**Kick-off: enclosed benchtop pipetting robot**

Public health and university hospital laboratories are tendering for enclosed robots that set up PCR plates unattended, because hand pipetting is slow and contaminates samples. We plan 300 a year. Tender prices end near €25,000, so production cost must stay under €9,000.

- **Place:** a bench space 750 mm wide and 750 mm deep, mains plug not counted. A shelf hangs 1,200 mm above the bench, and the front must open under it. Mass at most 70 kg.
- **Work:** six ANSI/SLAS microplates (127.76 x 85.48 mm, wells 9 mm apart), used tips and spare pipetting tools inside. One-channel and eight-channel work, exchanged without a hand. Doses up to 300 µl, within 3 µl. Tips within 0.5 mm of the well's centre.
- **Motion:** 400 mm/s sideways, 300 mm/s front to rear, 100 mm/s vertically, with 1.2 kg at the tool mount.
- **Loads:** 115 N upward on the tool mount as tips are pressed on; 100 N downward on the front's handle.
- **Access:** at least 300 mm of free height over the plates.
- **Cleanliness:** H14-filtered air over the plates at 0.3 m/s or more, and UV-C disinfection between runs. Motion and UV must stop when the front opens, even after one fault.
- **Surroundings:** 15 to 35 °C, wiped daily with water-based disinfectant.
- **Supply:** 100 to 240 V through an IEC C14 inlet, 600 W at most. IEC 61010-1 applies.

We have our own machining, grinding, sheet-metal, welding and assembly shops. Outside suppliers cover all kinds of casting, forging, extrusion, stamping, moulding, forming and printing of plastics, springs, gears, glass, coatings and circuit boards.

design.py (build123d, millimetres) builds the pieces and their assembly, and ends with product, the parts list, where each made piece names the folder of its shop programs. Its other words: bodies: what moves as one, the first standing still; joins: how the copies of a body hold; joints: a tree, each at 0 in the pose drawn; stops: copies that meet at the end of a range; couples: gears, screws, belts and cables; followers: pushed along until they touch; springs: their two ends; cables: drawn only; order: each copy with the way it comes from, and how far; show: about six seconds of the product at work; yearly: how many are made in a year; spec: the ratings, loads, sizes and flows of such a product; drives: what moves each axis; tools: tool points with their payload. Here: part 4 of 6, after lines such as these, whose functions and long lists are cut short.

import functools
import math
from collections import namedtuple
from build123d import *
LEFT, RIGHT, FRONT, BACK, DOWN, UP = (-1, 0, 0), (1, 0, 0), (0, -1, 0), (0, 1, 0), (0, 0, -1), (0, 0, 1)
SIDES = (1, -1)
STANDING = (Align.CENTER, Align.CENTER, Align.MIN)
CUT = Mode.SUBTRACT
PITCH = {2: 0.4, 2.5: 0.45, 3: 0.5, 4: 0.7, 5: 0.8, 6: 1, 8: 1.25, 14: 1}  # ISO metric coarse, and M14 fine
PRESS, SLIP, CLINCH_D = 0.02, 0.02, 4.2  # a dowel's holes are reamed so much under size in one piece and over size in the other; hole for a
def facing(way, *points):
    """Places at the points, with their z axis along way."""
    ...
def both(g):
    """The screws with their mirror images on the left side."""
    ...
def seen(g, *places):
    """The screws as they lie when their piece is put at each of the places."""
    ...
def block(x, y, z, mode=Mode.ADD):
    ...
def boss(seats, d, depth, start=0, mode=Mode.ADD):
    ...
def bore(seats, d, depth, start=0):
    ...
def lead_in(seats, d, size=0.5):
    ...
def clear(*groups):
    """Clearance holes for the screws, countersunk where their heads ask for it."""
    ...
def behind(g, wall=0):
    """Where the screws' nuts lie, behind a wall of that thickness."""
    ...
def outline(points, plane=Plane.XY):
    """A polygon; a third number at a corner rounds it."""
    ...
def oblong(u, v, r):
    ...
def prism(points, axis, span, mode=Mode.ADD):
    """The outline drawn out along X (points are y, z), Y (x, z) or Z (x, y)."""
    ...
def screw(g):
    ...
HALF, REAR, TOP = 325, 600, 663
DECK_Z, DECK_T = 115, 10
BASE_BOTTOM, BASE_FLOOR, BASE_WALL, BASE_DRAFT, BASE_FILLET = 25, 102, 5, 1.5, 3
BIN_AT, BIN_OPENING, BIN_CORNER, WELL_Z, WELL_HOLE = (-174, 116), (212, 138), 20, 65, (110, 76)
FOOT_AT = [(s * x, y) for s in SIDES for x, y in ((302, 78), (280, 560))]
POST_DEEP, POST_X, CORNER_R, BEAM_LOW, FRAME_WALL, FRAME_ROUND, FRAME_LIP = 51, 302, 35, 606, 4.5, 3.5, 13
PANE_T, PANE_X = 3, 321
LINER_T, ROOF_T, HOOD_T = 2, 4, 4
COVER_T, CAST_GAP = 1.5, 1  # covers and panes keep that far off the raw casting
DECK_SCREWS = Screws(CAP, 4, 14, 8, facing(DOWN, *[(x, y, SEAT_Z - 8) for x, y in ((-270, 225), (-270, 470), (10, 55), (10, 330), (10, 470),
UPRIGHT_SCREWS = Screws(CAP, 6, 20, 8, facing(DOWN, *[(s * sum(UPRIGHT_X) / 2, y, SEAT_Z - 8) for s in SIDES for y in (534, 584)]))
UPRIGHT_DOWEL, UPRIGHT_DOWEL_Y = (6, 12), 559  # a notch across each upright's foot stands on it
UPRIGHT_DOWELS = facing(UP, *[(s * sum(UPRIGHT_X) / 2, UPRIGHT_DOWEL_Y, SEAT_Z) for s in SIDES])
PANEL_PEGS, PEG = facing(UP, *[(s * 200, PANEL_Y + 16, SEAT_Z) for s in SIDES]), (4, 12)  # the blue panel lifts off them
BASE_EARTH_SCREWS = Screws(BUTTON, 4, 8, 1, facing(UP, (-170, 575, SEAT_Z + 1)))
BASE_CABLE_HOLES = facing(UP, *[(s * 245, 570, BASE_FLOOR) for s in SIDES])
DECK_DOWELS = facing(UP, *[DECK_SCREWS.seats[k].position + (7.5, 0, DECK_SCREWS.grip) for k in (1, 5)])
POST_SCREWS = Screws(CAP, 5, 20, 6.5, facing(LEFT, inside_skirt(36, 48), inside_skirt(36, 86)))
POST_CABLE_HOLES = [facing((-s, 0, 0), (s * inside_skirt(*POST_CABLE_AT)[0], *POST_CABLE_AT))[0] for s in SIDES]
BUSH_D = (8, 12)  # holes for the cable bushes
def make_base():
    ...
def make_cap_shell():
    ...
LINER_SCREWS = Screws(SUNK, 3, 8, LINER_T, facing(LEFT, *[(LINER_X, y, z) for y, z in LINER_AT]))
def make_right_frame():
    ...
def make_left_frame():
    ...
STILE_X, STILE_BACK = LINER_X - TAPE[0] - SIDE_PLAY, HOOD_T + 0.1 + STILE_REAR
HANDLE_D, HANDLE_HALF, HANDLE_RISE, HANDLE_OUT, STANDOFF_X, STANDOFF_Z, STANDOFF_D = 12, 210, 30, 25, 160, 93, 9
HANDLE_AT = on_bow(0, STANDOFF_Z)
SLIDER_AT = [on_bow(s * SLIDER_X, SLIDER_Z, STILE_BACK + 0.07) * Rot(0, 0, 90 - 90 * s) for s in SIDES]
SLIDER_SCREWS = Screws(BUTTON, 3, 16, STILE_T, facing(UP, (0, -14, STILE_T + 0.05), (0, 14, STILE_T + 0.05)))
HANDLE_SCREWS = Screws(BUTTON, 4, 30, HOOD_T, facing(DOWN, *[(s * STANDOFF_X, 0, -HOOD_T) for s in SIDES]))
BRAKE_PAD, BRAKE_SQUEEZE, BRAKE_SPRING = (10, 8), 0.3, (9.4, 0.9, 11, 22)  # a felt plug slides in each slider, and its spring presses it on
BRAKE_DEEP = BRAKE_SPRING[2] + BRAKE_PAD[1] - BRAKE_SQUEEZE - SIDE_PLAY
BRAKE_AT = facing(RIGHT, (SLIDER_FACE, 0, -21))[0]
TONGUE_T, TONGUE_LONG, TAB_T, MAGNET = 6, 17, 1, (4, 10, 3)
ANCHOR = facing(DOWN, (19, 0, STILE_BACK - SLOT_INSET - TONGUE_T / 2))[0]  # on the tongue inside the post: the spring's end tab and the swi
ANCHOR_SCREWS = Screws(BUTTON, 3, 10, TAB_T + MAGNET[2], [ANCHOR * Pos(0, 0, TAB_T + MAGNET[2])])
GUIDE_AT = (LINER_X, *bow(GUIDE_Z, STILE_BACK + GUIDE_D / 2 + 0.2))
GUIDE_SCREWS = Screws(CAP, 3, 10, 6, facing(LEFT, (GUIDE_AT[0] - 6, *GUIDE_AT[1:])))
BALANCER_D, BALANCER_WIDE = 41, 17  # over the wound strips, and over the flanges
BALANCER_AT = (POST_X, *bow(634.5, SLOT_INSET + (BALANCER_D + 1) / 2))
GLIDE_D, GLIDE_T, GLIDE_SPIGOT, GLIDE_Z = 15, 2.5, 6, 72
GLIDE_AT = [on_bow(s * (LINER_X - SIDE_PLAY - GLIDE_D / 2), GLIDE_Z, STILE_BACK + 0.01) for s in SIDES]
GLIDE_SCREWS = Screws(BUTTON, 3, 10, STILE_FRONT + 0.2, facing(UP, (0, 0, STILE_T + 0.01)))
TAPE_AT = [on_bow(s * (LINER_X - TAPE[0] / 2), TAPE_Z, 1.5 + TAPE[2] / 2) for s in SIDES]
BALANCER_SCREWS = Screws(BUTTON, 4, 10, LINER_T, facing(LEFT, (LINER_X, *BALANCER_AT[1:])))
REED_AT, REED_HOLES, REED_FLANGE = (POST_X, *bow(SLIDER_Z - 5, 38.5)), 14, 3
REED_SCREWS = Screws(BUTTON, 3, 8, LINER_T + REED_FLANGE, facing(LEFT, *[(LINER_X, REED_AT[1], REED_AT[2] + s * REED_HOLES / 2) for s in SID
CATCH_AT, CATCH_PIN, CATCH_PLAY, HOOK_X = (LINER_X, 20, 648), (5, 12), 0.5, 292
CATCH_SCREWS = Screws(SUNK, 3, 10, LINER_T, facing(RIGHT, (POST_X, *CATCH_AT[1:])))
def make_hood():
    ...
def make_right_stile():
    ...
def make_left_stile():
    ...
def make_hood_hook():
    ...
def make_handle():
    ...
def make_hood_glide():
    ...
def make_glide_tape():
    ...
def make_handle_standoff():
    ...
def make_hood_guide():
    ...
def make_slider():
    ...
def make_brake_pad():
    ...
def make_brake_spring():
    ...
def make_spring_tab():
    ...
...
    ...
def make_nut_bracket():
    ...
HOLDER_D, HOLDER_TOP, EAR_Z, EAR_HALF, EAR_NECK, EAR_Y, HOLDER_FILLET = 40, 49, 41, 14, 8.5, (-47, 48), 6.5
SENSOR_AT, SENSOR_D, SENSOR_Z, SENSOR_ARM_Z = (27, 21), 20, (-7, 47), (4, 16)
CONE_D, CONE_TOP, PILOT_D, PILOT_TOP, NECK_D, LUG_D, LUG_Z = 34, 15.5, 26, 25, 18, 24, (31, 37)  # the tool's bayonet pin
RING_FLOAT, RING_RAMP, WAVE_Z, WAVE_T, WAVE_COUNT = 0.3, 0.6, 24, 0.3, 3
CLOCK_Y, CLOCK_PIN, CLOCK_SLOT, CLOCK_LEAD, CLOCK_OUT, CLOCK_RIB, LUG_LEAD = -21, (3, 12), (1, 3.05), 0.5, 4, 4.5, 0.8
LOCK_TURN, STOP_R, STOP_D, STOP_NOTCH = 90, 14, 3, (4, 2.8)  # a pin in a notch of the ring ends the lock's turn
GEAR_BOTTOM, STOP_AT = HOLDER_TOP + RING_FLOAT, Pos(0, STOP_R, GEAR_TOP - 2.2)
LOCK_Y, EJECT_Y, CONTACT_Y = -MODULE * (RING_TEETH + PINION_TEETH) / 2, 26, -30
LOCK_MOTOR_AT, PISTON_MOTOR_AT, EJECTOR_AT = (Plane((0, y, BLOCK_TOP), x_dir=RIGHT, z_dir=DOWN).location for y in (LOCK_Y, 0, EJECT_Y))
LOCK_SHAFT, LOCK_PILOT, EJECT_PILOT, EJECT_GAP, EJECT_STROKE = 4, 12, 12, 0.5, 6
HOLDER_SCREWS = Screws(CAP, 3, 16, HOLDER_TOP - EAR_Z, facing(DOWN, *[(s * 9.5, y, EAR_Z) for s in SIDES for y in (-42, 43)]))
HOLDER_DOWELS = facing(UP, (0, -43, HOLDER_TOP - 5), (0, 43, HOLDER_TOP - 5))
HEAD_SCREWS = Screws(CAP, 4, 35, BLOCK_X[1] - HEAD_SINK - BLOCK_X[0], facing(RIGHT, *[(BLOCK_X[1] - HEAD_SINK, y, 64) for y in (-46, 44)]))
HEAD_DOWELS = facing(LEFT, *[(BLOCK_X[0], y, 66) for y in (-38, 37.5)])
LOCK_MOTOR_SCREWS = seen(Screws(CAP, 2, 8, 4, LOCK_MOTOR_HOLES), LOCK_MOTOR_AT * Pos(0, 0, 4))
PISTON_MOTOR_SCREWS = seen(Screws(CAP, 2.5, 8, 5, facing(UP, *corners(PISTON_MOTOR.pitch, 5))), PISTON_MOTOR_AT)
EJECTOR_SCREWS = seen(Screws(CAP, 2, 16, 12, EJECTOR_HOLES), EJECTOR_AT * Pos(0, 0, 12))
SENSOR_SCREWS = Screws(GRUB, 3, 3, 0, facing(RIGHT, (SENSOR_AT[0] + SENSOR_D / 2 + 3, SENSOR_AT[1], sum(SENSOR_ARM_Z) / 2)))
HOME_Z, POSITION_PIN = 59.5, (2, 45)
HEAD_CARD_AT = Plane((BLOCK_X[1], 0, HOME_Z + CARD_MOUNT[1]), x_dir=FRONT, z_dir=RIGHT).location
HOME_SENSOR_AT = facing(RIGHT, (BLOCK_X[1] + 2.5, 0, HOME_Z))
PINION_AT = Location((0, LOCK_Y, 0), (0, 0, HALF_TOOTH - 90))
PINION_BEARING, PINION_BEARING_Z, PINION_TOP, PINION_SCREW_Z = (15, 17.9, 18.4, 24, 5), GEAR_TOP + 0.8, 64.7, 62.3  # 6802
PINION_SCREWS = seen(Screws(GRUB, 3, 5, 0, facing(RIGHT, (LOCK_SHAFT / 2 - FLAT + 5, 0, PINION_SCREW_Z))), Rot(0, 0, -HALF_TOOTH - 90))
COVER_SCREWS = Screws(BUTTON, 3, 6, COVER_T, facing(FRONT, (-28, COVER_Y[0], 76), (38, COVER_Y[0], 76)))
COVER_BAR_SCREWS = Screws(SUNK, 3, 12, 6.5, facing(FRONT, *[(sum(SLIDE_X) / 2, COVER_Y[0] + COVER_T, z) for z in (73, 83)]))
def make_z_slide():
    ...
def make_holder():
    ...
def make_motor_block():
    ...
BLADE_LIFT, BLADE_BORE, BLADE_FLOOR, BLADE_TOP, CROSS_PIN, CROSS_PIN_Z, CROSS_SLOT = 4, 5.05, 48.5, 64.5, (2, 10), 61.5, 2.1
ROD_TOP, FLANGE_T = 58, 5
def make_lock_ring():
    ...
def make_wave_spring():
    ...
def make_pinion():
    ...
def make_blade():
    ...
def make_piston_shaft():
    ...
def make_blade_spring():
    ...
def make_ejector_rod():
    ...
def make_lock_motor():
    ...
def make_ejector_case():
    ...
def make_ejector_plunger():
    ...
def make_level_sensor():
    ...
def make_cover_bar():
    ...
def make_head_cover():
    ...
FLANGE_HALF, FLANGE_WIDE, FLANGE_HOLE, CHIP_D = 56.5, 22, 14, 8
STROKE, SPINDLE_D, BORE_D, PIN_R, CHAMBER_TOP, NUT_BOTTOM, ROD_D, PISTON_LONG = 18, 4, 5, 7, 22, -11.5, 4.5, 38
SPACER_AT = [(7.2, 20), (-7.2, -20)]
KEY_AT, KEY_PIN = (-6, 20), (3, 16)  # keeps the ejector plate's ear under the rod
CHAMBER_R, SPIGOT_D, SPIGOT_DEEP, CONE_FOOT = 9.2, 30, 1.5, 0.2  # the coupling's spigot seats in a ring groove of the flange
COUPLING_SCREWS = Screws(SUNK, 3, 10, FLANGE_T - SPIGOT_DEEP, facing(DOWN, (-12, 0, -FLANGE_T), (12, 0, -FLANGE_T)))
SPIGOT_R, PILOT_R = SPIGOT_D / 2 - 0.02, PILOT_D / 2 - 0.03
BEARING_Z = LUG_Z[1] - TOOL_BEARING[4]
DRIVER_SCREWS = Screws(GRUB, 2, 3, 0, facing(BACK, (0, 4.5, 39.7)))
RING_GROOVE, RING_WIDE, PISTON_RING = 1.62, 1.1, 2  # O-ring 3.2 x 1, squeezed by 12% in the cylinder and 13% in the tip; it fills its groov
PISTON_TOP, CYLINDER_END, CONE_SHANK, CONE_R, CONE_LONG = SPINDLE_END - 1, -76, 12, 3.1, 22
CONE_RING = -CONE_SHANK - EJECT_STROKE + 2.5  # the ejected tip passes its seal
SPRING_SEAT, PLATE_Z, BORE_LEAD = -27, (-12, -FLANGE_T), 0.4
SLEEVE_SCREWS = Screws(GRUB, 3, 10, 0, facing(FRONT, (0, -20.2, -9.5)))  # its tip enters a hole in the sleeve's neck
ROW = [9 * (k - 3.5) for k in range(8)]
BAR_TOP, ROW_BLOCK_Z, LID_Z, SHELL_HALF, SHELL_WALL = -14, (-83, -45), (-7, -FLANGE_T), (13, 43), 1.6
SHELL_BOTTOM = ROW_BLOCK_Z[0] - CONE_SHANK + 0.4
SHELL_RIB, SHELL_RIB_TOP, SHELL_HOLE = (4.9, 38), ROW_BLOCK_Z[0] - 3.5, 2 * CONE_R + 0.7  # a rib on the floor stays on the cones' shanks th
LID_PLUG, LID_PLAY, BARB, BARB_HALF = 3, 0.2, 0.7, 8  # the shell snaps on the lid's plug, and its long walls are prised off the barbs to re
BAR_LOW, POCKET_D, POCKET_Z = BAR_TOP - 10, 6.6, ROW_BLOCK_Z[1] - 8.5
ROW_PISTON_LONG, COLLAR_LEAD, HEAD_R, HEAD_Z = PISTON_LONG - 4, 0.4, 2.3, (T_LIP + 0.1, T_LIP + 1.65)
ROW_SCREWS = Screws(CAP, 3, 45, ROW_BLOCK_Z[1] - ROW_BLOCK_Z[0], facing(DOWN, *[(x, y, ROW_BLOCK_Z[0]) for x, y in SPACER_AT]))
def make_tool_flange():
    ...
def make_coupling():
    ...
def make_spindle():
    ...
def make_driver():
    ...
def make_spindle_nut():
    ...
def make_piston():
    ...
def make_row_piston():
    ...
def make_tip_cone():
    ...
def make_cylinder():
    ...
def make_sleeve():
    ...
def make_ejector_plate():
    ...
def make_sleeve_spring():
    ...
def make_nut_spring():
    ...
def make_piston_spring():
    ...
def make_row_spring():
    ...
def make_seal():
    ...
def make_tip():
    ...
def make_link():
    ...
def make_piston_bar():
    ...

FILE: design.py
def make_row_block():
    with BuildPart() as body:
        prism(oblong((-11, 11), (-38, 38), 3), "Z", ROW_BLOCK_Z)
        bore(facing(UP, *[(0, y, ROW_BLOCK_Z[1]) for y in ROW]), BORE_D, ROW_BLOCK_Z[1] - ROW_BLOCK_Z[0])
        pockets = facing(UP, *[(0, y, POCKET_Z) for y in ROW])
        bore(pockets, POCKET_D, 0, POCKET_Z - ROW_BLOCK_Z[1])
        lead_in(pockets, BORE_D, 0.3)
        clear(ROW_SCREWS)
    return body.part


def make_row_spacer():
    with BuildPart() as spacer:
        with BuildSketch():
            RegularPolygon(2.5, 6, major_radius=False)
        extrude(amount=ROW_BLOCK_Z[1] + FLANGE_T)
        Cylinder(1.5, 4.5, align=STANDING)
        bore(facing(DOWN, (0, 0, ROW_BLOCK_Z[1] + FLANGE_T)), 3, 10)
    return spacer.part


def shell_ring(z, inset, narrow=0):
    x, y = SHELL_HALF[0] - inset, SHELL_HALF[1] - inset - narrow
    return outline(oblong((-x, x), (-y, y), 4 - min(inset, 2)), Plane.XY.offset(z))


def barbs(play=0, mode=Mode.ADD):
    x, z = SHELL_HALF[0] - SHELL_WALL - LID_PLAY + play, LID_Z[0] - LID_PLUG
    for s in SIDES:
        prism([(s * x, z), (s * (x + BARB), z + 1.3), (s * (x + BARB), z + 1.6 + play), (s * x, z + 1.6 + play)], "Y", (-BARB_HALF - 4 * play, BARB_HALF + 4 * play), mode)


def make_row_shell():
    with BuildPart() as shell:
        loft([shell_ring(LID_Z[0], 0, 2.5), shell_ring(SHELL_BOTTOM + 12, 0), shell_ring(SHELL_BOTTOM + 6, 0, 4), shell_ring(SHELL_BOTTOM, 0, 4)], ruled=True)
        loft([shell_ring(LID_Z[0], SHELL_WALL, 2.5), shell_ring(SHELL_BOTTOM + 12.5, SHELL_WALL), shell_ring(SHELL_BOTTOM + 6.5, SHELL_WALL, 4), shell_ring(SHELL_BOTTOM + 2, SHELL_WALL, 4)], ruled=True, mode=CUT)
        block(*[(-half, half) for half in SHELL_RIB], (SHELL_BOTTOM + 1, SHELL_RIB_TOP))
        guides = facing(UP, *[(0, y, SHELL_RIB_TOP) for y in ROW])
        bore(guides, SHELL_HOLE, SHELL_RIB_TOP - SHELL_BOTTOM)
        lead_in(guides, SHELL_HOLE, 0.4)
        barbs(0.1, CUT)
    return shell.part


def make_row_lid():
    with BuildPart() as lid:
        extrude(shell_ring(LID_Z[0], 0, 2.5), amount=LID_Z[1] - LID_Z[0], dir=UP)
        boss(facing(UP, *[(-x, y, LID_Z[0]) for x, y in SPACER_AT]), 5, LID_Z[0] - ROW_BLOCK_Z[1] - EJECT_STROKE)
        extrude(shell_ring(LID_Z[0], SHELL_WALL + LID_PLAY, 2.5), amount=LID_PLUG, dir=DOWN)
        barbs()
        bore(facing(UP, (0, 0, LID_Z[1])), 12, 2 + LID_PLUG)
        bore(facing(UP, *[(x, y, LID_Z[1]) for x, y in SPACER_AT]), 6.2, 2 + LID_PLUG)
    return lid.part


# ---------------------------------------------------------------- where the copies stand
CARDS = [X_CARD_AT, ARM * Y_CARD_AT, ARM * Z_CARD_AT, HEAD * HEAD_CARD_AT]
X_PULLEY_AT, X_IDLER_AT = (X_BELT_AT * pulley_place(X_BELT, second) for second in (False, True))
Y_PULLEY_AT, Y_IDLER_AT = (ARM * Y_BELT_AT * pulley_place(Y_BELT, second) for second in (False, True))
Z_PULLEY_AT = HEAD * Z_BELT_AT * pulley_place(Z_BELT)
LEAD_PULLEY_AT = HEAD * Z_BELT_AT * pulley_place(Z_BELT, True) * Rot(0, 0, -90)  # its set screw looks forward, between the retainer's screws
LYING_TILT = math.degrees(math.atan2(CONE_D / 2 - PILOT_R, PILOT_TOP - CONE_FOOT))
LYING = Location((-267, 426, DECK_Z), (0, 0, -40)) * Rot(0, -90 - LYING_TILT, 0) * Pos(CONE_D / 2, 0, -CONE_FOOT)
PARKED = Pos(STAND_X[0], STAND_Y, DECK_Z + POST_HIGH + FLANGE_T)
TOOLS = [HEAD, LYING, PARKED]  # two single-channel tools and one of eight channels
RAMS = [HEAD, LYING, PARKED * Pos(0, 0, -STROKE)]
PISTONS, ROW_PISTONS = [ram * Pos(0, 0, PISTON_TOP) for ram in RAMS[:2]], [RAMS[2] * Pos(0, y, BAR_LOW) for y in ROW]
PISTON_ENDS = [piston * Pos(0, 0, -long) for pistons, long in ((PISTONS, PISTON_LONG), (ROW_PISTONS, ROW_PISTON_LONG)) for piston in pistons]
CONES = [tool * Pos(0, 0, CYLINDER_END) for tool in TOOLS[:2]] + [PARKED * Pos(0, y, ROW_BLOCK_Z[0]) for y in ROW]
STANDOFFS = [card * post for card in CARDS for post in posts(AXIS_HOLES, CARD_SHIFT)] + [MAIN_AT * post for post in posts(MAIN_HOLES)]
PLUG_AT = Location((292, 165, DECK_Z), (0, 0, -12))
RIBBON_CLIPS = [Pos(-70, LOOP_Y, SHELF_Z), ARM * Location((-18, LOOP_Y, BEAM_BOTTOM), (180, 0, 0)), ARM * Location((Y_LOOP_X, 325, TROUGH_Z), (0, 0, 90)),
                ARM * Location((Y_LOOP_X, TAIL_Y[1] - 7, TAIL_Z[1]), (0, 0, 90)), HEAD * Plane((SLIDE_X[0], Z_LOOP_Y, 65), x_dir=UP, z_dir=LEFT).location,
                HEAD * Plane((GUIDE_X[0], Z_LOOP_Y, sum(TAB_Z) / 2), x_dir=UP, z_dir=RIGHT).location]
sided = lambda p, way: [facing((s * way, 0, 0), (s * p[0], *p[1:]))[0] for s in SIDES]

SCREWS = {
    "Deck screw": DECK_SCREWS, "Clip screw": seen(CLIP_SCREWS, *CLIP_AT), "Upright screw": UPRIGHT_SCREWS, "Liner screw": both(LINER_SCREWS),
    "Post screw": both(POST_SCREWS), "Glide screw": seen(GLIDE_SCREWS, *GLIDE_AT), "Tab screw": seen(TAB_SCREWS, HEAD),
    "Liner tail screw": both(LINER_TAIL_SCREWS), "X stop screw": X_STOP_SCREWS, "Bar screw": both(BAR_SCREWS), "Panel screw": PANEL_SCREWS,
    "Anchor screw": seen(ANCHOR_SCREWS, *SLIDER_AT), "Reflector screw": REFLECTOR_SCREWS, "Rear screw": both(REAR_SCREWS), "Roof screw": both(ROOF_SCREWS), "Guide screw": both(GUIDE_SCREWS),
    "Balancer screw": both(BALANCER_SCREWS), "Catch screw": both(CATCH_SCREWS), "Hood switch screw": both(REED_SCREWS), "Slider screw": seen(SLIDER_SCREWS, *SLIDER_AT), "Handle screw": seen(HANDLE_SCREWS, HANDLE_AT),
    "Cap screw": seen(CAP_SCREWS, *CAP_BRACKET_AT), "Tray screw": TRAY_SCREWS, "Strap screw": STRAP_SCREWS, "Fan screw": FAN_SCREWS, "Lamp screw": LAMP_SCREWS, "Ballast screw": BALLAST_SCREWS,
    "Rack screw": both(RACK_SCREWS), "Supply screw": seen(SUPPLY_SCREWS, SUPPLY_AT), "Computer screw": seen(COMPUTER_SCREWS, COMPUTER_AT), "Earth screw": EARTH_SCREWS, "Bond screw": BOND_SCREWS,
    "Tablet holder screw": TABLET_HOLDER_SCREWS, "Base earth screw": BASE_EARTH_SCREWS, "Upright earth screw": both(UPRIGHT_EARTH_SCREWS),
    "Socket screw": seen(SOCKET_SCREWS, INLET_AT, PORTS_AT), "Card screw": seen(CARD_SCREWS, *CARDS), "Board screw": seen(BOARD_SCREWS, *CARDS), "Main board screw": seen(MAIN_SCREWS, MAIN_AT),
    "X beam screw": both(X_BEAM_SCREWS), "X rail screw": X_RAIL_SCREWS, "X plate screw": X_PLATE_SCREWS, "X motor screw": X_MOTOR_SCREWS, "X tension screw": X_TENSION_SCREWS,
    "X idler screw": X_IDLER_SCREWS, "X block screw": seen(X_BLOCK_SCREWS, ARM), "X lock screw": seen(X_LOCK_SCREWS, ARM), "X clamp screw": seen(X_CLAMP_SCREWS, ARM * X_CLAMP_AT), "Arm screw": seen(ARM_SCREWS, ARM),
    "Switch screw": seen(SWITCH_SCREWS, X_SWITCH_AT, ARM * Y_SWITCH_AT, HEAD * Z_SWITCH_AT),
    "X set screw": seen(pulley_screw(X_BELT, X_MOTOR.shaft), X_PULLEY_AT), "Y set screw": seen(pulley_screw(Y_BELT, Y_MOTOR.shaft), Y_PULLEY_AT),
    "Z set screw": seen(pulley_screw(Z_BELT, JOURNAL), Z_PULLEY_AT, LEAD_PULLEY_AT),
    "Y rail screw": seen(Y_RAIL_SCREWS, ARM), "Y motor screw": seen(Y_MOTOR_SCREWS, ARM), "Y idler screw": seen(Y_IDLER_SCREWS, ARM), "Y block screw": seen(Y_BLOCK_SCREWS, ARM),
    "Y lock screw": seen(Y_LOCK_SCREWS, ARM), "Y clamp screw": seen(Y_CLAMP_SCREWS, ARM * Y_CLAMP_AT), "Y stop screw": seen(seen(Y_STOP_SCREWS, *Y_STOP_AT), ARM),
    "Arm side screw": seen(SIDE_SCREWS, ARM), "Arm cover screw": seen(LID_SCREWS, ARM), "Z guide screw": seen(Z_GUIDE_SCREWS, ARM),
    "Z rail screw": seen(Z_RAIL_SCREWS, HEAD), "Z top screw": seen(Z_TOP_SCREWS, HEAD), "Z foot screw": seen(Z_FOOT_SCREWS, HEAD), "Z motor screw": seen(Z_MOTOR_SCREWS, HEAD),
    "Retainer screw": seen(RETAINER_SCREWS, HEAD), "Z block screw": seen(Z_BLOCK_SCREWS, HEAD), "Bracket screw": seen(BRACKET_SCREWS, HEAD), "Nut screw": seen(NUT_SCREWS, HEAD),
    "Head screw": seen(HEAD_SCREWS, HEAD), "Holder screw": seen(HOLDER_SCREWS, HEAD), "Lock motor screw": seen(LOCK_MOTOR_SCREWS, HEAD), "Piston motor screw": seen(PISTON_MOTOR_SCREWS, HEAD),
    "Ejector screw": seen(EJECTOR_SCREWS, HEAD), "Sensor screw": seen(SENSOR_SCREWS, HEAD), "Pinion screw": seen(PINION_SCREWS, HEAD * PINION_AT),
    "Cover bar screw": seen(COVER_BAR_SCREWS, HEAD), "Head cover screw": seen(COVER_SCREWS, HEAD),
    "Coupling screw": seen(COUPLING_SCREWS, *TOOLS), "Driver screw": seen(DRIVER_SCREWS, *TOOLS), "Sleeve screw": seen(SLEEVE_SCREWS, *TOOLS[:2]), "Row screw": seen(ROW_SCREWS, PARKED),
}
CLINCH_NUTS = {"Panel nut": behind(PANEL_SCREWS, BAR_T), "Guide nut": behind(SCREWS["Guide screw"], LINER_T), "Cap nut": behind(SCREWS["Cap screw"], BRACKET_T),
               "Rack nut": behind(SCREWS["Rack screw"], COVER_T) + behind(seen(CARD_SCREWS, X_CARD_AT), COVER_T)}
EARTH_TAGS = [STUD_TAGS[0], BOND_SCREWS.seats[0] * Pos(0, 0, -BOND_SCREWS.grip), *[seat * Pos(0, 0, -1) for name in ("Base earth screw", "Upright earth screw") for seat in SCREWS[name].seats], *STUD_TAGS[1:]]


def screws(name):
    return [seat * screw(SCREWS[name]) for seat in SCREWS[name].seats]


def at(places, piece):
    return [place * piece for place in places]


if __name__ == "__main__":
    assembly = Compound(children=[
        Location() * make_base(),  # Base-1
        *at([Pos(x, y, 0) for x, y in FOOT_AT], make_foot()),  # Foot
        *at(facing(DOWN, *[(x, y, BASE_BOTTOM) for x, y in FOOT_AT]), make_nut(8)),  # Foot nut
        Location() * make_deck(),  # Deck-1
        *screws("Deck screw"),  # Deck screw
        *at([Pos(x, y, DECK_Z) for x, y in PIN_AT], make_locating_pin()),  # Locating pin
        *at([Pos(x, y, DECK_Z) for x, y in POST_AT[1::2]], make_tool_post()),  # Tool post
        *at([Pos(x, y, DECK_Z) for x, y in POST_AT[::2]], make_keyed_post()),  # Keyed post
        *at([seat * Pos(0, 0, -7.5) for seat in DECK_DOWELS], make_dowel(*PEG)),  # Deck dowel
        Pos(*REFERENCE_AT, DECK_Z) * make_reference_pin(),  # Reference pin-1
        *at(CLIP_AT, make_clip()),  # Labware clip
        *screws("Clip screw"),  # Clip screw
        Pos(*BIN_AT, WELL_Z) * make_bin(),  # Waste bin-1
        Pos(*BIN_AT, WELL_Z + BIN_HIGH + BIN_RING_D / 2) * make_bin_ring(),  # Bin ring-1
        *at([Pos(x, y, DECK_Z) for x, y in PLACES[1:3]], make_microplate()),  # Microplate
        Location() * make_tablet_holder(),  # Tablet holder-1
        *screws("Tablet holder screw"),  # Tablet holder screw
        TABLET_AT * make_tablet(),  # Tablet-1
        TABLET_AT * make_tablet_screen(),  # Tablet screen-1
        PLUG_AT * make_cord_plug(),  # Cord plug-1
        Location() * make_right_upright(),  # Right upright-1
        Location() * make_left_upright(),  # Left upright-1
        *screws("Upright screw"),  # Upright screw
        *at([seat * Pos(0, 0, -7.5) for seat in UPRIGHT_DOWELS], make_dowel(*UPRIGHT_DOWEL)),  # Upright dowel
        Location() * make_right_frame(),  # Right frame-1
        Location() * make_left_frame(),  # Left frame-1
        *screws("Post screw"),  # Post screw
        Location() * make_right_liner(),  # Right liner-1
        Location() * make_left_liner(),  # Left liner-1
        Location() * make_right_post_liner(),  # Right post liner-1
        Location() * make_left_post_liner(),  # Left post liner-1
        *at(sided(CATCH_AT, -1), ring(CATCH_SCREWS.d, *CATCH_PIN)),  # Catch pin
        *screws("Catch screw"),  # Catch screw
        *screws("Liner screw"),  # Liner screw
        *screws("Liner tail screw"),  # Liner tail screw
        Location() * make_panel_bar(),  # Panel bar-1

        *screws("Bar screw"),  # Bar screw
        Location() * make_blue_panel(),  # Blue panel-1
        *screws("Panel screw"),  # Panel screw
        *at(CLINCH_NUTS["Panel nut"], make_clinch_nut()),  # Panel nut
        *at([peg * Pos(0, 0, -7.5) for peg in PANEL_PEGS], make_dowel(*PEG)),  # Panel peg
        Location() * make_right_corner_cover(),  # Right corner cover-1
        Location() * make_left_corner_cover(),  # Left corner cover-1
        *at(sided((HALF, *DISC_AT), 1), make_side_disc()),  # Side disc
        Location() * make_rear_panel(),  # Rear panel-1
        *screws("Rear screw"),  # Rear screw
        *at([Pos(x, 0, 0) for x in (PANE_X, -PANE_X - PANE_T)], make_side_pane()),  # Side pane
        *at(PANE_STOP_AT, make_pane_stop()),  # Pane stop
        Location() * make_roof(),  # Roof pane-1
        *screws("Roof screw"),  # Roof screw
        Location() * make_hood(),  # Hood-1
        Location() * make_right_stile(),  # Right stile-1
        Location() * make_left_stile(),  # Left stile-1
        *at([Pos(s * HOOK_X, 0, 0) for s in SIDES], make_hood_hook()),  # Hood hook
        HANDLE_AT * make_handle(),  # Handle-1
        *at([HANDLE_AT * Pos(s * STANDOFF_X, 0, 0) for s in SIDES], make_handle_standoff()),  # Handle standoff
        *screws("Handle screw"),  # Handle screw
        *at(SLIDER_AT, make_slider()),  # Hood slider
        *screws("Slider screw"),  # Slider screw
        *at([slider * BRAKE_AT * Pos(0, 0, BRAKE_SPRING[2] - BRAKE_DEEP) for slider in SLIDER_AT], make_brake_pad()),  # Brake pad
        *at([slider * BRAKE_AT * Pos(0, 0, -BRAKE_DEEP) for slider in SLIDER_AT], make_brake_spring()),  # Brake spring
        *at([slider * ANCHOR for slider in SLIDER_AT], make_spring_tab()),  # Spring tab
        *at([slider * ANCHOR * Pos(0, 0, TAB_T) for slider in SLIDER_AT], ring(*MAGNET)),  # Magnet
        *screws("Anchor screw"),  # Anchor screw
        *at(GLIDE_AT, make_hood_glide()),  # Hood glide
        *screws("Glide screw"),  # Glide screw
        *at(TAPE_AT, make_glide_tape()),  # Glide tape
        *at(sided(GUIDE_AT, -1), make_hood_guide()),  # Hood guide
        *screws("Guide screw"),  # Guide screw
        *at(CLINCH_NUTS["Guide nut"], make_clinch_nut()),  # Guide nut
        *at(sided(BALANCER_AT, 1), make_balancer()),  # Hood balancer
        *screws("Balancer screw"),  # Balancer screw
        *at([Location((s * REED_AT[0], *REED_AT[1:]), (0, 90 - 90 * s, 0)) for s in SIDES], make_hood_switch()),  # Hood switch
        *screws("Hood switch screw"),  # Hood switch screw
        *at(behind(SCREWS["Hood switch screw"]), make_nut(3)),  # Hood switch nut
        Location() * make_cap_shell(),  # Cap shell-1
        *at(CAP_BRACKET_AT, make_cap_bracket()),  # Cap bracket
        *screws("Cap screw"),  # Cap screw
        *at(CLINCH_NUTS["Cap nut"], make_clinch_nut()),  # Cap nut
        Location() * make_cap_tray(),  # Cap tray-1
        *screws("Tray screw"),  # Tray screw
        Location() * make_gasket(),  # Filter gasket-1
        Pos(0, FILTER_Y, FILTER_Z) * make_filter(),  # Air filter-1
        Location() * make_filter_strap(),  # Filter strap-1
        *screws("Strap screw"),  # Strap screw
        FAN_AT * make_fan(),  # Fan-1
        *screws("Fan screw"),  # Fan screw
        Location((0, LAMP_Y, TRAY_Z + LAMP_HIGH), (0, 90, 0)) * make_lamp(),  # UV lamp-1
        *at([Location((s * LAMP_LONG / 2, LAMP_Y, TRAY_Z), (0, 0, 90 - 90 * s)) for s in SIDES], make_lamp_holder()),  # Lamp holder
        *screws("Lamp screw"),  # Lamp screw
        Location() * make_reflector(),  # Reflector-1
        *screws("Reflector screw"),  # Reflector screw
        Pos(0, BALLAST_Y, TRAY_Z) * make_ballast(),  # Ballast-1
        *screws("Ballast screw"),  # Ballast screw
        Location() * make_rack(),  # Electronics tray-1
        *screws("Rack screw"),  # Rack screw
        *at(CLINCH_NUTS["Rack nut"], make_clinch_nut()),  # Rack nut
        SUPPLY_AT * make_supply(),  # Power supply-1
        *screws("Supply screw"),  # Supply screw
        COMPUTER_AT * make_computer(),  # Computer-1
        *screws("Computer screw"),  # Computer screw
        *at(EARTH_TAGS, make_earth_tag()),  # Earth tag
        *screws("Bond screw"),  # Bond screw
        *screws("Earth screw"),  # Earth screw
        *at([STUD_NUTS[0], *behind(BOND_SCREWS), STUD_NUTS[1]], make_nut(4)),  # Earth nut
        *screws("Base earth screw"),  # Base earth screw
        *screws("Upright earth screw"),  # Upright earth screw
        *at(RIBBON_CLIPS, make_ribbon_clip()),  # Ribbon clip
        *at(BASE_CABLE_HOLES + POST_CABLE_HOLES + [ARM * ARM_CABLE_HOLES[0]] + REFLECTOR_HOLES, make_bush(BUSH_D[0])),  # Small bush
        *at([ARM * ARM_CABLE_HOLES[1], ARM * ARM_CABLE_ENTRY[0], *CAP_CABLE_HOLE], make_bush(BUSH_D[1])),  # Large bush
        INLET_AT * make_inlet(),  # Mains inlet-1
        PORTS_AT * make_ports(),  # Data ports-1
        *screws("Socket screw"),  # Socket screw
        *at(behind(SCREWS["Socket screw"]), make_nut(3)),  # Rear nut
        *at(CARDS, make_card_plate()),  # Card plate
        *screws("Card screw"),  # Card screw
        *at(STANDOFFS, ring(3, CLINCH_D, STANDOFF_HIGH)),  # Board standoff
        *at([card * Pos(0, CARD_SHIFT, STANDOFF_HIGH) for card in CARDS[:3]], make_axis_board()),  # Axis board
        *at([card * Pos(BRIDGES_AT[0], CARD_SHIFT + BRIDGES_AT[1], COVER_T) for card in CARDS[:3]], make_gap_pad()),  # Gap pad
        CARDS[3] * Pos(0, CARD_SHIFT, STANDOFF_HIGH) * make_head_board(),  # Head board-1
        *screws("Board screw"),  # Board screw
        MAIN_AT * Pos(0, 0, STANDOFF_HIGH) * make_main_board(),  # Main board-1
        *screws("Main board screw"),  # Main board screw
        Location() * make_x_beam(),  # X beam-1
        *screws("X beam screw"),  # X beam screw
        *at(X_RAIL_AT, make_rail(X_RAIL, X_RAIL_LONG)),  # X rail
        *at(X_BLOCK_AT, make_rail_block(X_RAIL)),  # X block
        *screws("X rail screw"),  # X rail screw
        *at([ARM * place for place in X_BUFFER_AT], make_buffer(X_BUFFER)),  # Buffer
        facing(LEFT, (POST_X, *X_STOP_AT))[0] * make_x_stop(),  # X stop-1
        *screws("X stop screw"),  # X stop screw
        *at([ARM * place for place in Y_STOP_AT], make_y_stop()),  # Y stop
        *screws("Y stop screw"),  # Y stop screw
        *at([ARM * place * Y_BUFFER_SEAT for place in Y_STOP_AT], make_buffer(Y_BUFFER)),  # Y buffer
        *at([X_SWITCH_AT, ARM * Y_SWITCH_AT, HEAD * Z_SWITCH_AT], make_end_switch()),  # End switch
        *screws("Switch screw"),  # Switch screw
        *at([ARM * X_FLAG_AT, ARM * Y_FLAG_AT, HEAD * Z_FLAG_AT], make_dowel(FLAG_D, FLAG_LONG)),  # Switch flag
        Location() * make_x_motor_plate(),  # X motor plate-1
        *screws("X plate screw"),  # X plate screw
        X_MOTOR_AT * make_motor_case(X_MOTOR),  # X motor-1
        X_MOTOR_AT * pulley_place(X_BELT) * make_motor_shaft(X_MOTOR),  # X motor shaft-1
        *screws("X motor screw"),  # X motor screw
        X_PULLEY_AT * make_pulley(X_BELT, X_BELT.first, X_MOTOR.shaft),  # X pulley-1
        *screws("X set screw"),  # X set screw
        Location() * make_x_idler_plate(),  # X idler plate-1
        *screws("X tension screw"),  # X tension screw
        X_IDLER_AT * make_idler_axle(X_BELT, X_BELT_Y - X_FACE),  # X idler axle-1
        X_IDLER_AT * make_idler(X_BELT),  # X idler-1
        *screws("X idler screw"),  # X idler screw
        behind(X_IDLER_SCREWS)[0] * make_nut(5, 1.5),  # X idler nut-1
        X_BELT_AT * make_belt(X_BELT),  # X belt-1
        ARM * make_x_carriage(),  # X carriage-1
        *screws("X block screw"),  # X block screw
        ARM * make_x_belt_lock(),  # X belt lock-1
        *screws("X lock screw"),  # X lock screw
        ARM * X_CLAMP_AT * make_belt_clamp(X_BELT, X_CLAMP_SCREWS),  # X belt clamp-1
        *screws("X clamp screw"),  # X clamp screw
        ARM * make_y_beam(),  # Y beam-1
        *screws("Arm screw"),  # Arm screw
        *at([ARM * seat * Pos(0, 0, -4.5) for seat in ARM_DOWELS], make_dowel(3, 12)),  # Arm dowel
        ARM * Y_RAIL_AT * make_rail(Y_RAIL, Y_RAIL_LONG),  # Y rail-1
        *at([ARM * place for place in Y_BLOCK_AT], make_rail_block(Y_RAIL)),  # Y block
        *screws("Y rail screw"),  # Y rail screw
        ARM * Y_MOTOR_AT * make_motor_case(Y_MOTOR),  # Y motor-1
        ARM * Y_MOTOR_AT * pulley_place(Y_BELT) * make_motor_shaft(Y_MOTOR),  # Y motor shaft-1
        *screws("Y motor screw"),  # Y motor screw
        Y_PULLEY_AT * make_pulley(Y_BELT, Y_BELT.first, Y_MOTOR.shaft),  # Y pulley-1
        *screws("Y set screw"),  # Y set screw
        Y_IDLER_AT * make_idler_axle(Y_BELT, Y_BELT_X),  # Y idler axle-1
        Y_IDLER_AT * make_idler(Y_BELT),  # Y idler-1
        *screws("Y idler screw"),  # Y idler screw
        ARM * behind(Y_IDLER_SCREWS)[0] * make_nut(5, 1.5),  # Y idler nut-1
        ARM * Y_BELT_AT * make_belt(Y_BELT),  # Y belt-1
        ARM * make_arm_side(),  # Arm side-1
        *screws("Arm side screw"),  # Arm side screw
        ARM * make_arm_cover(),  # Arm cover-1
        *screws("Arm cover screw"),  # Arm cover screw
        ARM * make_y_carriage(),  # Y carriage-1
        *screws("Y block screw"),  # Y block screw
        ARM * make_y_belt_lock(),  # Y belt lock-1
        *screws("Y lock screw"),  # Y lock screw
        ARM * Y_CLAMP_AT * make_belt_clamp(Y_BELT, Y_CLAMP_SCREWS),  # Y belt clamp-1
        *screws("Y clamp screw"),  # Y clamp screw
        HEAD * make_z_guide(),  # Z guide-1
        *screws("Z guide screw"),  # Z guide screw
        *at([ARM * seat * Pos(0, 0, -8) for seat in Z_GUIDE_DOWELS], make_dowel(4, 12)),  # Z guide dowel
        HEAD * make_ribbon_tab(),  # Ribbon tab-1
        *screws("Tab screw"),  # Tab screw
        HEAD * Z_RAIL_AT * make_rail(Z_RAIL, Z_RAIL_LONG),  # Z rail-1
        HEAD * Z_BLOCK_AT * make_rail_block(Z_RAIL),  # Z block-1
        *screws("Z rail screw"),  # Z rail screw
        HEAD * make_z_top_plate(),  # Z top plate-1
        *screws("Z top screw"),  # Z top screw
        HEAD * make_z_foot(),  # Z foot-1
        *screws("Z foot screw"),  # Z foot screw
        *at([HEAD * place for place in Z_BEARING_AT], ring(*Z_BEARING[2:])),  # Z bearing outer
        *at([HEAD * place for place in Z_BEARING_AT], ring(*Z_BEARING[:2], Z_BEARING[4])),  # Z bearing inner
        HEAD * make_retainer(),  # Bearing retainer-1
        *screws("Retainer screw"),  # Retainer screw
        LEAD_PULLEY_AT * Pos(0, 0, -Z_BELT_AT.position.Z) * make_lead_screw(),  # Lead screw-1
        HEAD * Pos(*LEAD_AT, Z_TOP) * ring(JOURNAL + 0.1, 8, 0.5),  # Shim-1
        LEAD_PULLEY_AT * make_pulley(Z_BELT, Z_BELT.second, JOURNAL),  # Lead screw pulley-1
        HEAD * Pos(*LEAD_AT, PULLEY_TOP) * make_nut(JOURNAL, 1.5),  # Journal nut-1
        HEAD * Z_MOTOR_AT * make_motor_case(Z_MOTOR),  # Z motor-1
        Z_PULLEY_AT * Pos(0, 0, GUIDE_TOP - Z_BELT_AT.position.Z) * make_motor_shaft(Z_MOTOR),  # Z motor shaft-1
        *screws("Z motor screw"),  # Z motor screw
        Z_PULLEY_AT * make_pulley(Z_BELT, Z_BELT.first, Z_MOTOR.shaft),  # Z pulley-1
        *screws("Z set screw"),  # Z set screw
        HEAD * Z_BELT_AT * make_belt(Z_BELT),  # Z belt-1
        HEAD * Pos(*LEAD_AT, NUT_Z[1]) * make_lead_nut(),  # Lead nut-1
        *screws("Nut screw"),  # Nut screw
        HEAD * make_nut_bracket(),  # Nut bracket-1
        *screws("Bracket screw"),  # Bracket screw
        HEAD * make_z_slide(),  # Z slide-1
        *screws("Z block screw"),  # Z block screw
        HEAD * make_motor_block(),  # Motor block-1
        *screws("Head screw"),  # Head screw
        *at([HEAD * seat * Pos(0, 0, -4) for seat in HEAD_DOWELS], make_dowel(3, 10)),  # Head dowel
        HEAD * make_holder(),  # Tool holder-1
        HEAD * Pos(0, CLOCK_Y, -CLOCK_OUT) * make_dowel(*CLOCK_PIN),  # Clocking pin-1
        *screws("Holder screw"),  # Holder screw
        *at([HEAD * seat * Pos(0, 0, 0.5) for seat in HOLDER_DOWELS], make_dowel(3, 10)),  # Holder dowel
        HEAD * make_lock_ring(),  # Lock ring-1
        *at([HEAD * Pos(0, 0, WAVE_Z + k * WAVE_T) for k in range(WAVE_COUNT)], make_wave_spring()),  # Wave spring
        HEAD * STOP_AT * make_dowel(STOP_D, 10),  # Lock stop-1
        HEAD * LOCK_MOTOR_AT * make_lock_motor(),  # Lock motor-1
        HEAD * LOCK_MOTOR_AT * Rot(0, 0, 180) * make_shaft(LOCK_SHAFT, 9, 20, 14),  # Lock motor shaft-1
        *screws("Lock motor screw"),  # Lock motor screw
        HEAD * PINION_AT * make_pinion(),  # Lock pinion-1
        *screws("Pinion screw"),  # Pinion screw
        HEAD * Pos(0, LOCK_Y, PINION_BEARING_Z) * ring(*PINION_BEARING[2:]),  # Pinion bearing outer-1
        HEAD * Pos(0, LOCK_Y, PINION_BEARING_Z) * ring(*PINION_BEARING[:2], PINION_BEARING[4]),  # Pinion bearing inner-1
        HEAD * PISTON_MOTOR_AT * make_motor_case(PISTON_MOTOR),  # Piston motor-1
        HEAD * PISTON_MOTOR_AT * make_piston_shaft(),  # Piston motor shaft-1
        *screws("Piston motor screw"),  # Piston motor screw
        HEAD * make_blade(),  # Drive blade-1
        HEAD * Location((-CROSS_PIN[1] / 2, 0, CROSS_PIN_Z), (0, 90, 0)) * make_dowel(*CROSS_PIN),  # Cross pin-1
        HEAD * Pos(0, 0, BLADE_FLOOR) * make_blade_spring(),  # Blade spring-1
        HEAD * EJECTOR_AT * make_ejector_case(),  # Ejector actuator-1
        HEAD * EJECTOR_AT * make_ejector_plunger(),  # Ejector plunger-1
        *screws("Ejector screw"),  # Ejector screw
        HEAD * Pos(0, EJECT_Y, 0) * make_ejector_rod(),  # Ejector rod-1
        HEAD * Pos(*SENSOR_AT, 0) * make_level_sensor(),  # Level sensor-1
        *screws("Sensor screw"),  # Sensor screw
        HEAD * Pos(0, CONTACT_Y, 0) * make_dowel(6, HOLDER_TOP - 1),  # Tool contact-1
        HEAD * HOME_SENSOR_AT[0] * Pos(0, 0, -12) * make_dowel(4, 12),  # Piston sensor-1
        HEAD * make_cover_bar(),  # Cover bar-1
        *screws("Cover bar screw"),  # Cover bar screw
        HEAD * make_head_cover(),  # Head cover-1
        *screws("Head cover screw"),  # Head cover screw
        *at(TOOLS, make_tool_flange()),  # Tool flange
        *at(TOOLS, make_coupling()),  # Coupling
        *screws("Coupling screw"),  # Coupling screw
        *at([tool * Pos(0, CONTACT_Y, -2) for tool in TOOLS], make_dowel(CHIP_D, 2)),  # Tool chip
        *at([tool * Pos(0, 0, BEARING_Z) for tool in TOOLS], ring(*TOOL_BEARING[2:])),  # Tool bearing outer
        *at([tool * Pos(0, 0, BEARING_Z) for tool in TOOLS], ring(*TOOL_BEARING[:2], TOOL_BEARING[4])),  # Tool bearing inner
        *at(TOOLS, make_spindle()),  # Spindle
        *at(TOOLS, make_driver()),  # Driver
        *screws("Driver screw"),  # Driver screw
        *at(RAMS, make_spindle_nut()),  # Spindle nut
        *at([ram * Pos(PIN_R, 0, STROKE) for ram in RAMS], make_dowel(*POSITION_PIN)),  # Position pin
        *at(PISTONS, make_piston()),  # Piston
        *at(ROW_PISTONS, make_row_piston()),  # Row piston
        *at([end * Pos(0, 0, PISTON_RING) for end in PISTON_ENDS], make_seal()),  # Piston seal
        *at(CONES, make_tip_cone()),  # Tip cone
        *at([cone * Pos(0, 0, CONE_RING) for cone in CONES], make_seal()),  # Cone seal
        *at(TOOLS[:2], make_cylinder()),  # Cylinder
        *at(TOOLS[:2], make_sleeve()),  # Ejector sleeve
        *at(TOOLS[:2], make_ejector_plate()),  # Ejector plate
        *screws("Sleeve screw"),  # Sleeve screw
        *at([tool * Pos(*KEY_AT, -KEY_PIN[1] - 0.5) for tool in TOOLS[:2]], make_dowel(*KEY_PIN)),  # Key pin
        *at([tool * Pos(0, 0, SPRING_SEAT) for tool in TOOLS[:2]], make_sleeve_spring()),  # Sleeve spring
        *at([tool * Pos(0, 0, SPRING_SEAT) for tool in TOOLS[:2]], make_nut_spring()),  # Nut spring
        *at([PARKED * Pos(0, y, POCKET_Z) for y in ROW], make_piston_spring()),  # Piston spring
        CONES[0] * Pos(0, 0, -CONE_SHANK) * make_tip(),  # Tip-1
        RAMS[2] * make_link(),  # Piston link-1
        RAMS[2] * make_piston_bar(),  # Piston bar-1
        PARKED * make_row_block(),  # Cylinder block-1
        *at([PARKED * Pos(x, y, -FLANGE_T) for x, y in SPACER_AT], make_row_spacer()),  # Row spacer
        *screws("Row screw"),  # Row screw
        *at([PARKED * Pos(x, y, ROW_BLOCK_Z[1]) for x, y in SPACER_AT], make_row_spring()),  # Row spring
        PARKED * make_row_shell(),  # Row shell-1
        PARKED * make_row_lid(),  # Row lid-1
    ])

# ---------------------------------------------------------------- the product
SILVER, WHITE, BLUE, PALE = "#a9abae paint", "#ecebe6 paint", "#1d2590 paint", "#cfd0cc paint"
ALLOY, SECTION, SHEET, CAST = "aluminium 6061-T6", "aluminium 6063-T6", "aluminium 5052-H32", "aluminium A356"
STAINLESS, STEEL, ACETAL = "stainless steel 303", "steel DC01", "acetal (POM)"


def made(folder, material, finish, **more):
    return {"folder": folder, "material": material, "finish": finish, **more}


def bought(name, material, finish, grams, **more):
    return {"bought": name, "material": material, "finish": finish, "grams": grams, **more}


def threads(d, deep, seats, male=False, start=0):
    return [{"male": male, "d": d, "pitch": PITCH[d], "from": place(seat, 0, 0, -start), "to": place(seat, 0, 0, -start - deep)} for seat in seats]


def place(frame, *point):
    return [round(v, 3) + 0.0 for v in (frame * Pos(*point or (0, 0, 0))).position]


def heading(frame, way=UP):
    return [round(v, 5) + 0.0 for v in (frame * Pos(*way)).position - frame.position]


def on_axis(z):
    return facing(UP, (0, 0, z))


def stepper(name, m, title, grams):
    holes = {"threads": threads(m.thread, m.deep, facing(UP, *corners(m.pitch, 0)))} if m.thread else {}
    shaft = round(0.006 * m.shaft ** 2 * (m.long + m.reach))
    return {f"{name} motor": bought(title, "steel", "black paint", grams - shaft, **holes), f"{name} motor shaft": bought(title, "steel", "steel", shaft)}

def guideway(name, rail, title, rail_grams, block_grams):
    return {f"{name} rail": bought(title, "bearing steel", "ground steel", rail_grams),
            f"{name} block": bought(title, "bearing steel", "ground steel", block_grams, threads=threads(3, rail.deep, block_screws(rail, 0, 0).seats))}


def pulley(b, d, title, grams):
    return bought(title, "aluminium", "aluminium", grams, threads=threads(3, 3.5, pulley_screw(b, d).seats, start=-FLAT))


def idler(name, title, grams):
    return {f"{name} idler": bought(title, "aluminium", "aluminium", grams), f"{name} idler axle": bought(title, "steel", "steel", 6)}


def buffer(b, grams):
    return bought(f"rubber stop buffer {b.d} x {b.high}, 60 Shore A, with stud M{b.thread} x {b.stud}", "rubber", "black rubber", grams, threads=threads(b.thread, b.stud, on_axis(0), True))


TABLET, LEAD_SET = "touch tablet 9 inch with 1 m USB lead", "lead screw Tr8 x 2 with preloaded nut, ends machined"
LOCK_UNIT, EJECTOR_UNIT = "planetary gear motor 22 mm, 24 V DC, 15 rpm, 0.5 N m", "geared linear actuator 20 mm, 24 V DC, 80 N at 8 mm/s, 6.5 stroke"
PIECES = {
    "Base": made("base", CAST, SILVER),
    "Foot": bought("levelling foot M8, 58 across, with rubber pad", "steel", "chrome", 130, threads=threads(8, 29, on_axis(46), True)),
    "Foot nut": {"bought": "ISO4032 M8"},
    "Deck": made("deck", ALLOY, BLUE, threads=threads(STUD, DECK_T, facing(UP, *[(x, y, DECK_Z) for x, y in POST_AT + [REFERENCE_AT]]))),
    "Locating pin": made("locating_pin", STAINLESS, "stainless steel"),
    "Tool post": made("tool_post", STAINLESS, "stainless steel", threads=threads(STUD, 8, on_axis(-1.5), True)),
    "Keyed post": made("keyed_post", STAINLESS, "stainless steel", threads=threads(STUD, 8, on_axis(-1.5), True)),
    "Deck dowel": {"bought": "ISO2338 %dx%d" % PEG},
    "Reference pin": made("reference_pin", STAINLESS, "stainless steel", threads=threads(STUD, 8, on_axis(-1.5), True)),
    "Labware clip": made("clip", "stainless spring steel 301", "stainless steel", flexible=True),
    "Waste bin": made("bin", "PP", "clear"),
    "Bin ring": made("bin_ring", "stainless steel 304", "stainless steel"),
    "Microplate": bought("microplate, 96 wells, ANSI/SLAS", "PS", "clear", 45, prop=True),
    "Tablet holder": made("tablet_holder", SHEET, WHITE),
    "Tablet": bought(TABLET, "ABS", "#e2e2df plastic", 600),
    "Tablet screen": bought(TABLET, "glass", "black plastic", 80),
    "Cord plug": bought("mains cord with IEC C13 plug, 250 V 10 A", "PVC", "#b8b7b0 plastic", 35),
    "Right upright": made("right_upright", ALLOY, "aluminium"),
    "Left upright": made("left_upright", ALLOY, "aluminium"),
    "Upright dowel": {"bought": "ISO2338 %dx%d" % UPRIGHT_DOWEL},
    "Right frame": made("right_frame", CAST, SILVER),
    "Left frame": made("left_frame", CAST, SILVER),
    "Right liner": made("right_liner", STEEL, SILVER),
    "Left liner": made("left_liner", STEEL, SILVER),
    "Right post liner": made("right_post_liner", STEEL, SILVER),
    "Left post liner": made("left_post_liner", STEEL, SILVER),
    "Catch pin": bought("round spacer 5 x 12, M3 through", "stainless steel", "stainless steel", 1.3, threads=threads(3, CATCH_PIN[1], on_axis(CATCH_PIN[1]))),
    "Panel bar": made("panel_bar", STEEL, "zinc steel"),
    "Blue panel": made("blue_panel", STEEL, BLUE),
    "Right corner cover": made("right_corner_cover", STEEL, WHITE),
    "Left corner cover": made("left_corner_cover", STEEL, WHITE),
    "Side disc": made("side_disc", "ABS", "#ecebe6 plastic"),
    "Rear panel": made("rear_panel", SHEET, WHITE),
    "Side pane": made("side_pane", "acrylic", "clear"),
    "Pane stop": made("pane_stop", SECTION, WHITE),
    "Roof pane": made("roof", "acrylic", "clear"),
    "Hood": made("hood", "acrylic", "clear"),
    "Right stile": made("right_stile", SECTION, "aluminium"),
    "Left stile": made("left_stile", SECTION, "aluminium"),
    "Hood hook": made("hood_hook", "acrylic", "clear"),
    "Handle": made("handle", SECTION, "aluminium"),
    "Handle standoff": made("handle_standoff", ALLOY, "aluminium"),
    "Hood slider": made("slider", ACETAL, "#b5b6b8 plastic"),
    "Brake pad": bought("hard felt plug 10 x 8", "felt", "grey felt", 0.3),
    "Brake spring": made("brake_spring", "stainless steel 304", "stainless steel"),
    "Magnet": bought("ring magnet 10 x 4 x 3, magnetised along, neodymium", "neodymium", "chrome", 1.5),
    "Spring tab": bought("end tab, riveted to the constant-force spring", "stainless steel", "stainless steel", 1),
    "Hood guide": made("hood_guide", ACETAL, "white plastic"),
    "Hood glide": made("hood_glide", ACETAL, "#b5b6b8 plastic", threads=threads(GLIDE_SCREWS.d, GLIDE_T + STILE_BACK - 0.2, on_axis(STILE_BACK - 0.2))),
    "Glide tape": bought("self-adhesive glide tape, nylon, 0.7 thick", "PA6", "white plastic", 0.1),
    "Hood balancer": bought("constant-force spring 10 N, two strips 15 x 0.22, 450 travel, 50,000 cycles, on a drum of 36 with bearing", "stainless steel", "stainless steel", 65, threads=threads(4, BALANCER_WIDE, on_axis(BALANCER_WIDE))),
    "Hood switch": bought("flange reed switch 23 x 14 x 6, 48 V 0.5 A, normally open", "ABS", "black plastic", 3),
    "Hood switch nut": {"bought": "ISO4032 M3"},
    "Panel peg": {"bought": "ISO2338 %dx%d" % PEG},
    "Cap shell": made("cap_shell", "ABS", "#ecebe6 plastic"),
    "Cap bracket": made("cap_bracket", STEEL, "zinc steel"),
    "Cap tray": made("cap_tray", SHEET, "aluminium"),
    "Air filter": bought("HEPA filter cassette H14, 457 x 203 x 69, pleats 30 deep, 155 Pa at 100 m3/h", "PP", "white plastic", 950),
    "Filter gasket": bought("closed-cell foam gasket 10 x 8, self-adhesive", "foam", "black rubber", 13),
    "Reflector": made("reflector", SHEET, "aluminium"),
    "Filter strap": made("filter_strap", SHEET, "aluminium"),
    "Fan": bought("radial fan 138 x 35, backward-curved, 24 V 19 W, 180 Pa at 100 m3/h", "PBT-GF30", "black plastic", 320, threads=threads(3, FAN_FLANGE, FAN_HOLES)),
    "UV lamp": bought("UV-C tube T5, 8 W, G5", "glass", "clear", 30),
    "Lamp holder": bought("lamp holder G5", "PC", "white plastic", 6),
    "Ballast": bought("electronic ballast 24 V for an 8 W tube", "ABS", "white plastic", 70),
    "Electronics tray": made("rack", STEEL, "zinc steel"),
    "Power supply": bought("enclosed power supply 100-240 V to 24 V, 600 W, with fan", "aluminium", "aluminium", 1400, threads=threads(4, 5, SUPPLY_SCREWS.seats, start=COVER_T)),
    "Computer": bought("fanless computer module 24 V 15 W with Ethernet, USB, RS-485 and 24 V inputs and outputs", "aluminium", "black paint", 350, threads=threads(4, 6, COMPUTER_SCREWS.seats, start=COVER_T)),
    "Earth tag": bought("serrated ring terminal M4", "brass", "tin", 1),
    "Earth nut": {"bought": "ISO4032 M4"},
    "Ribbon clip": bought("self-adhesive clamp for an 8-core ribbon", "PA6", "grey plastic", 0.6),
    "Small bush": bought("rubber grommet for a hole of 8", "rubber", "black rubber", 0.3),
    "Large bush": bought("rubber grommet for a hole of 12", "rubber", "black rubber", 0.5),
    "Rear nut": {"bought": "ISO4032 M3"},
    "Mains inlet": bought("IEC C14 inlet with switch, filter and fuse, 250 V 10 A", "PA6", "black plastic", 60),
    "Data ports": bought("panel socket RJ45 and USB A", "PA6", "black plastic", 25),
    "Card plate": made("card_plate", SHEET, "aluminium"),
    "Board standoff": {"bought": "STANDOFF M3x8"},
    "Axis board": made("axis_board", "FR4", "green plastic"),
    "Gap pad": bought("thermal gap pad 24 x 12 x 7.5, 3 W/m K, self-adhesive", "silicone", "grey rubber", 6),
    "Head board": made("head_board", "FR4", "green plastic"),
    "Main board": made("main_board", "FR4", "green plastic"),
    "X beam": made("x_beam", SECTION, "aluminium"),
    **guideway("X", X_RAIL, "profile rail and carriage miniature 15, long, 445 long, 6.37 kN", 469, 92),
    "Buffer": buffer(X_BUFFER, 13),
    "X stop": made("x_stop", ALLOY, "aluminium"),
    "Y buffer": buffer(Y_BUFFER, 5),
    "Y stop": made("y_stop", ALLOY, "aluminium"),
    "End switch": bought("slotted optical switch 5 V, four wires", "PC", "black plastic", 2),
    "Switch flag": {"bought": f"ISO2338 {FLAG_D}x{FLAG_LONG}"},
    "X motor plate": made("x_motor_plate", ALLOY, "aluminium"),
    **stepper("X", X_MOTOR, "NEMA stepper motor 23, 56 x 56, D shaft 8, 1.2 N m, 2 A", 700),
    "X pulley": pulley(X_BELT, X_MOTOR.shaft, "toothed pulley HTD 3M, 20 teeth, 15 mm belt, bore 8", 14),
    "X idler plate": made("x_idler_plate", ALLOY, "aluminium"),
    **idler("X", "idler pulley HTD 3M, 20 teeth, 15 mm belt, on ball bearings", 12),
    "X belt": bought("timing belt round-tooth 3 mm, 15 wide, endless, 1110 long, 370 teeth", "rubber", "black rubber", 42, flexible=True),
    "X carriage": made("x_carriage", ALLOY, "aluminium"),
    "X belt lock": made("x_belt_lock", ALLOY, "aluminium"),
    "X belt clamp": bought("toothed clamp plate HTD 3M for a 15 mm belt, 27 long", "aluminium", "aluminium", 7),
    "Y beam": made("y_beam", SECTION, "aluminium"),
    **guideway("Y", Y_RAIL, "profile rail and two carriages miniature 15, standard, 446 long, 4.61 kN", 470, 59),
    **stepper("Y", Y_MOTOR, "NEMA stepper motor 17, 42 x 48, D shaft 5, 0.55 N m, 2 A", 380),
    "Y pulley": pulley(Y_BELT, Y_MOTOR.shaft, "toothed pulley HTD 3M, 16 teeth, 9 mm belt, bore 5", 7),
    **idler("Y", "idler pulley HTD 3M, 16 teeth, 9 mm belt, on ball bearings", 5),
    "X idler nut": {"bought": "ISO7040 M5"},
    "Y idler nut": {"bought": "ISO7040 M5"},
    "Y belt": bought("timing belt round-tooth 3 mm, 9 wide, endless, 948 long, 316 teeth", "rubber", "black rubber", 22, flexible=True),
    "Arm side": made("arm_side", SHEET, PALE),
    "Arm cover": made("arm_cover", SHEET, PALE),
    "Y carriage": made("y_carriage", ALLOY, "aluminium"),
    "Y belt lock": made("y_belt_lock", ALLOY, "aluminium"),
    "Y belt clamp": bought("toothed clamp plate HTD 3M for a 9 mm belt, 27 long", "aluminium", "aluminium", 5),
    "Arm dowel": {"bought": "ISO2338 3x12"},
    "Z guide dowel": {"bought": "ISO2338 4x12"},
    "Ribbon tab": made("ribbon_tab", SHEET, "aluminium"),
    "Bearing retainer": made("retainer", STEEL, "zinc steel"),
    "Journal nut": {"bought": "ISO7040 M5"},
    "Z guide": made("z_guide", SECTION, PALE),
    **guideway("Z", Z_RAIL, "profile rail and carriage miniature 12, long, 262 long, 3.72 kN", 170, 54),
    "Z top plate": made("z_top_plate", ALLOY, "aluminium"),
    "Z foot": made("z_foot", ALLOY, "aluminium"),
    "Z bearing outer": {"bought": "BEARING 625"},
    "Z bearing inner": {"bought": "BEARING 625"},
    "Lead screw": bought(LEAD_SET, "stainless steel", "stainless steel", 90, threads=threads(JOURNAL, LEAD_THREAD + 2, on_axis(PULLEY_TOP + LEAD_THREAD), True)),
    "Lead nut": bought(LEAD_SET, "brass", "brass", 10),
    "Shim": bought("shim ring 5 x 8 x 0.5", "steel", "steel", 0.1),
    "Lead screw pulley": pulley(Z_BELT, JOURNAL, "toothed pulley GT2, 20 teeth, 6 mm belt, bore 5", 5),
    **stepper("Z", Z_MOTOR, "NEMA stepper motor 17, 42 x 40, D shaft 5, 0.45 N m, 2 A", 290),
    "Z pulley": pulley(Z_BELT, Z_MOTOR.shaft, "toothed pulley GT2, 40 teeth, 6 mm belt, bore 5", 14),
    "Z belt": bought("timing belt round-tooth 2 mm, 6 wide, endless, 144 long, 72 teeth", "rubber", "black rubber", 1, flexible=True),
    "Nut bracket": made("nut_bracket", ALLOY, "aluminium"),
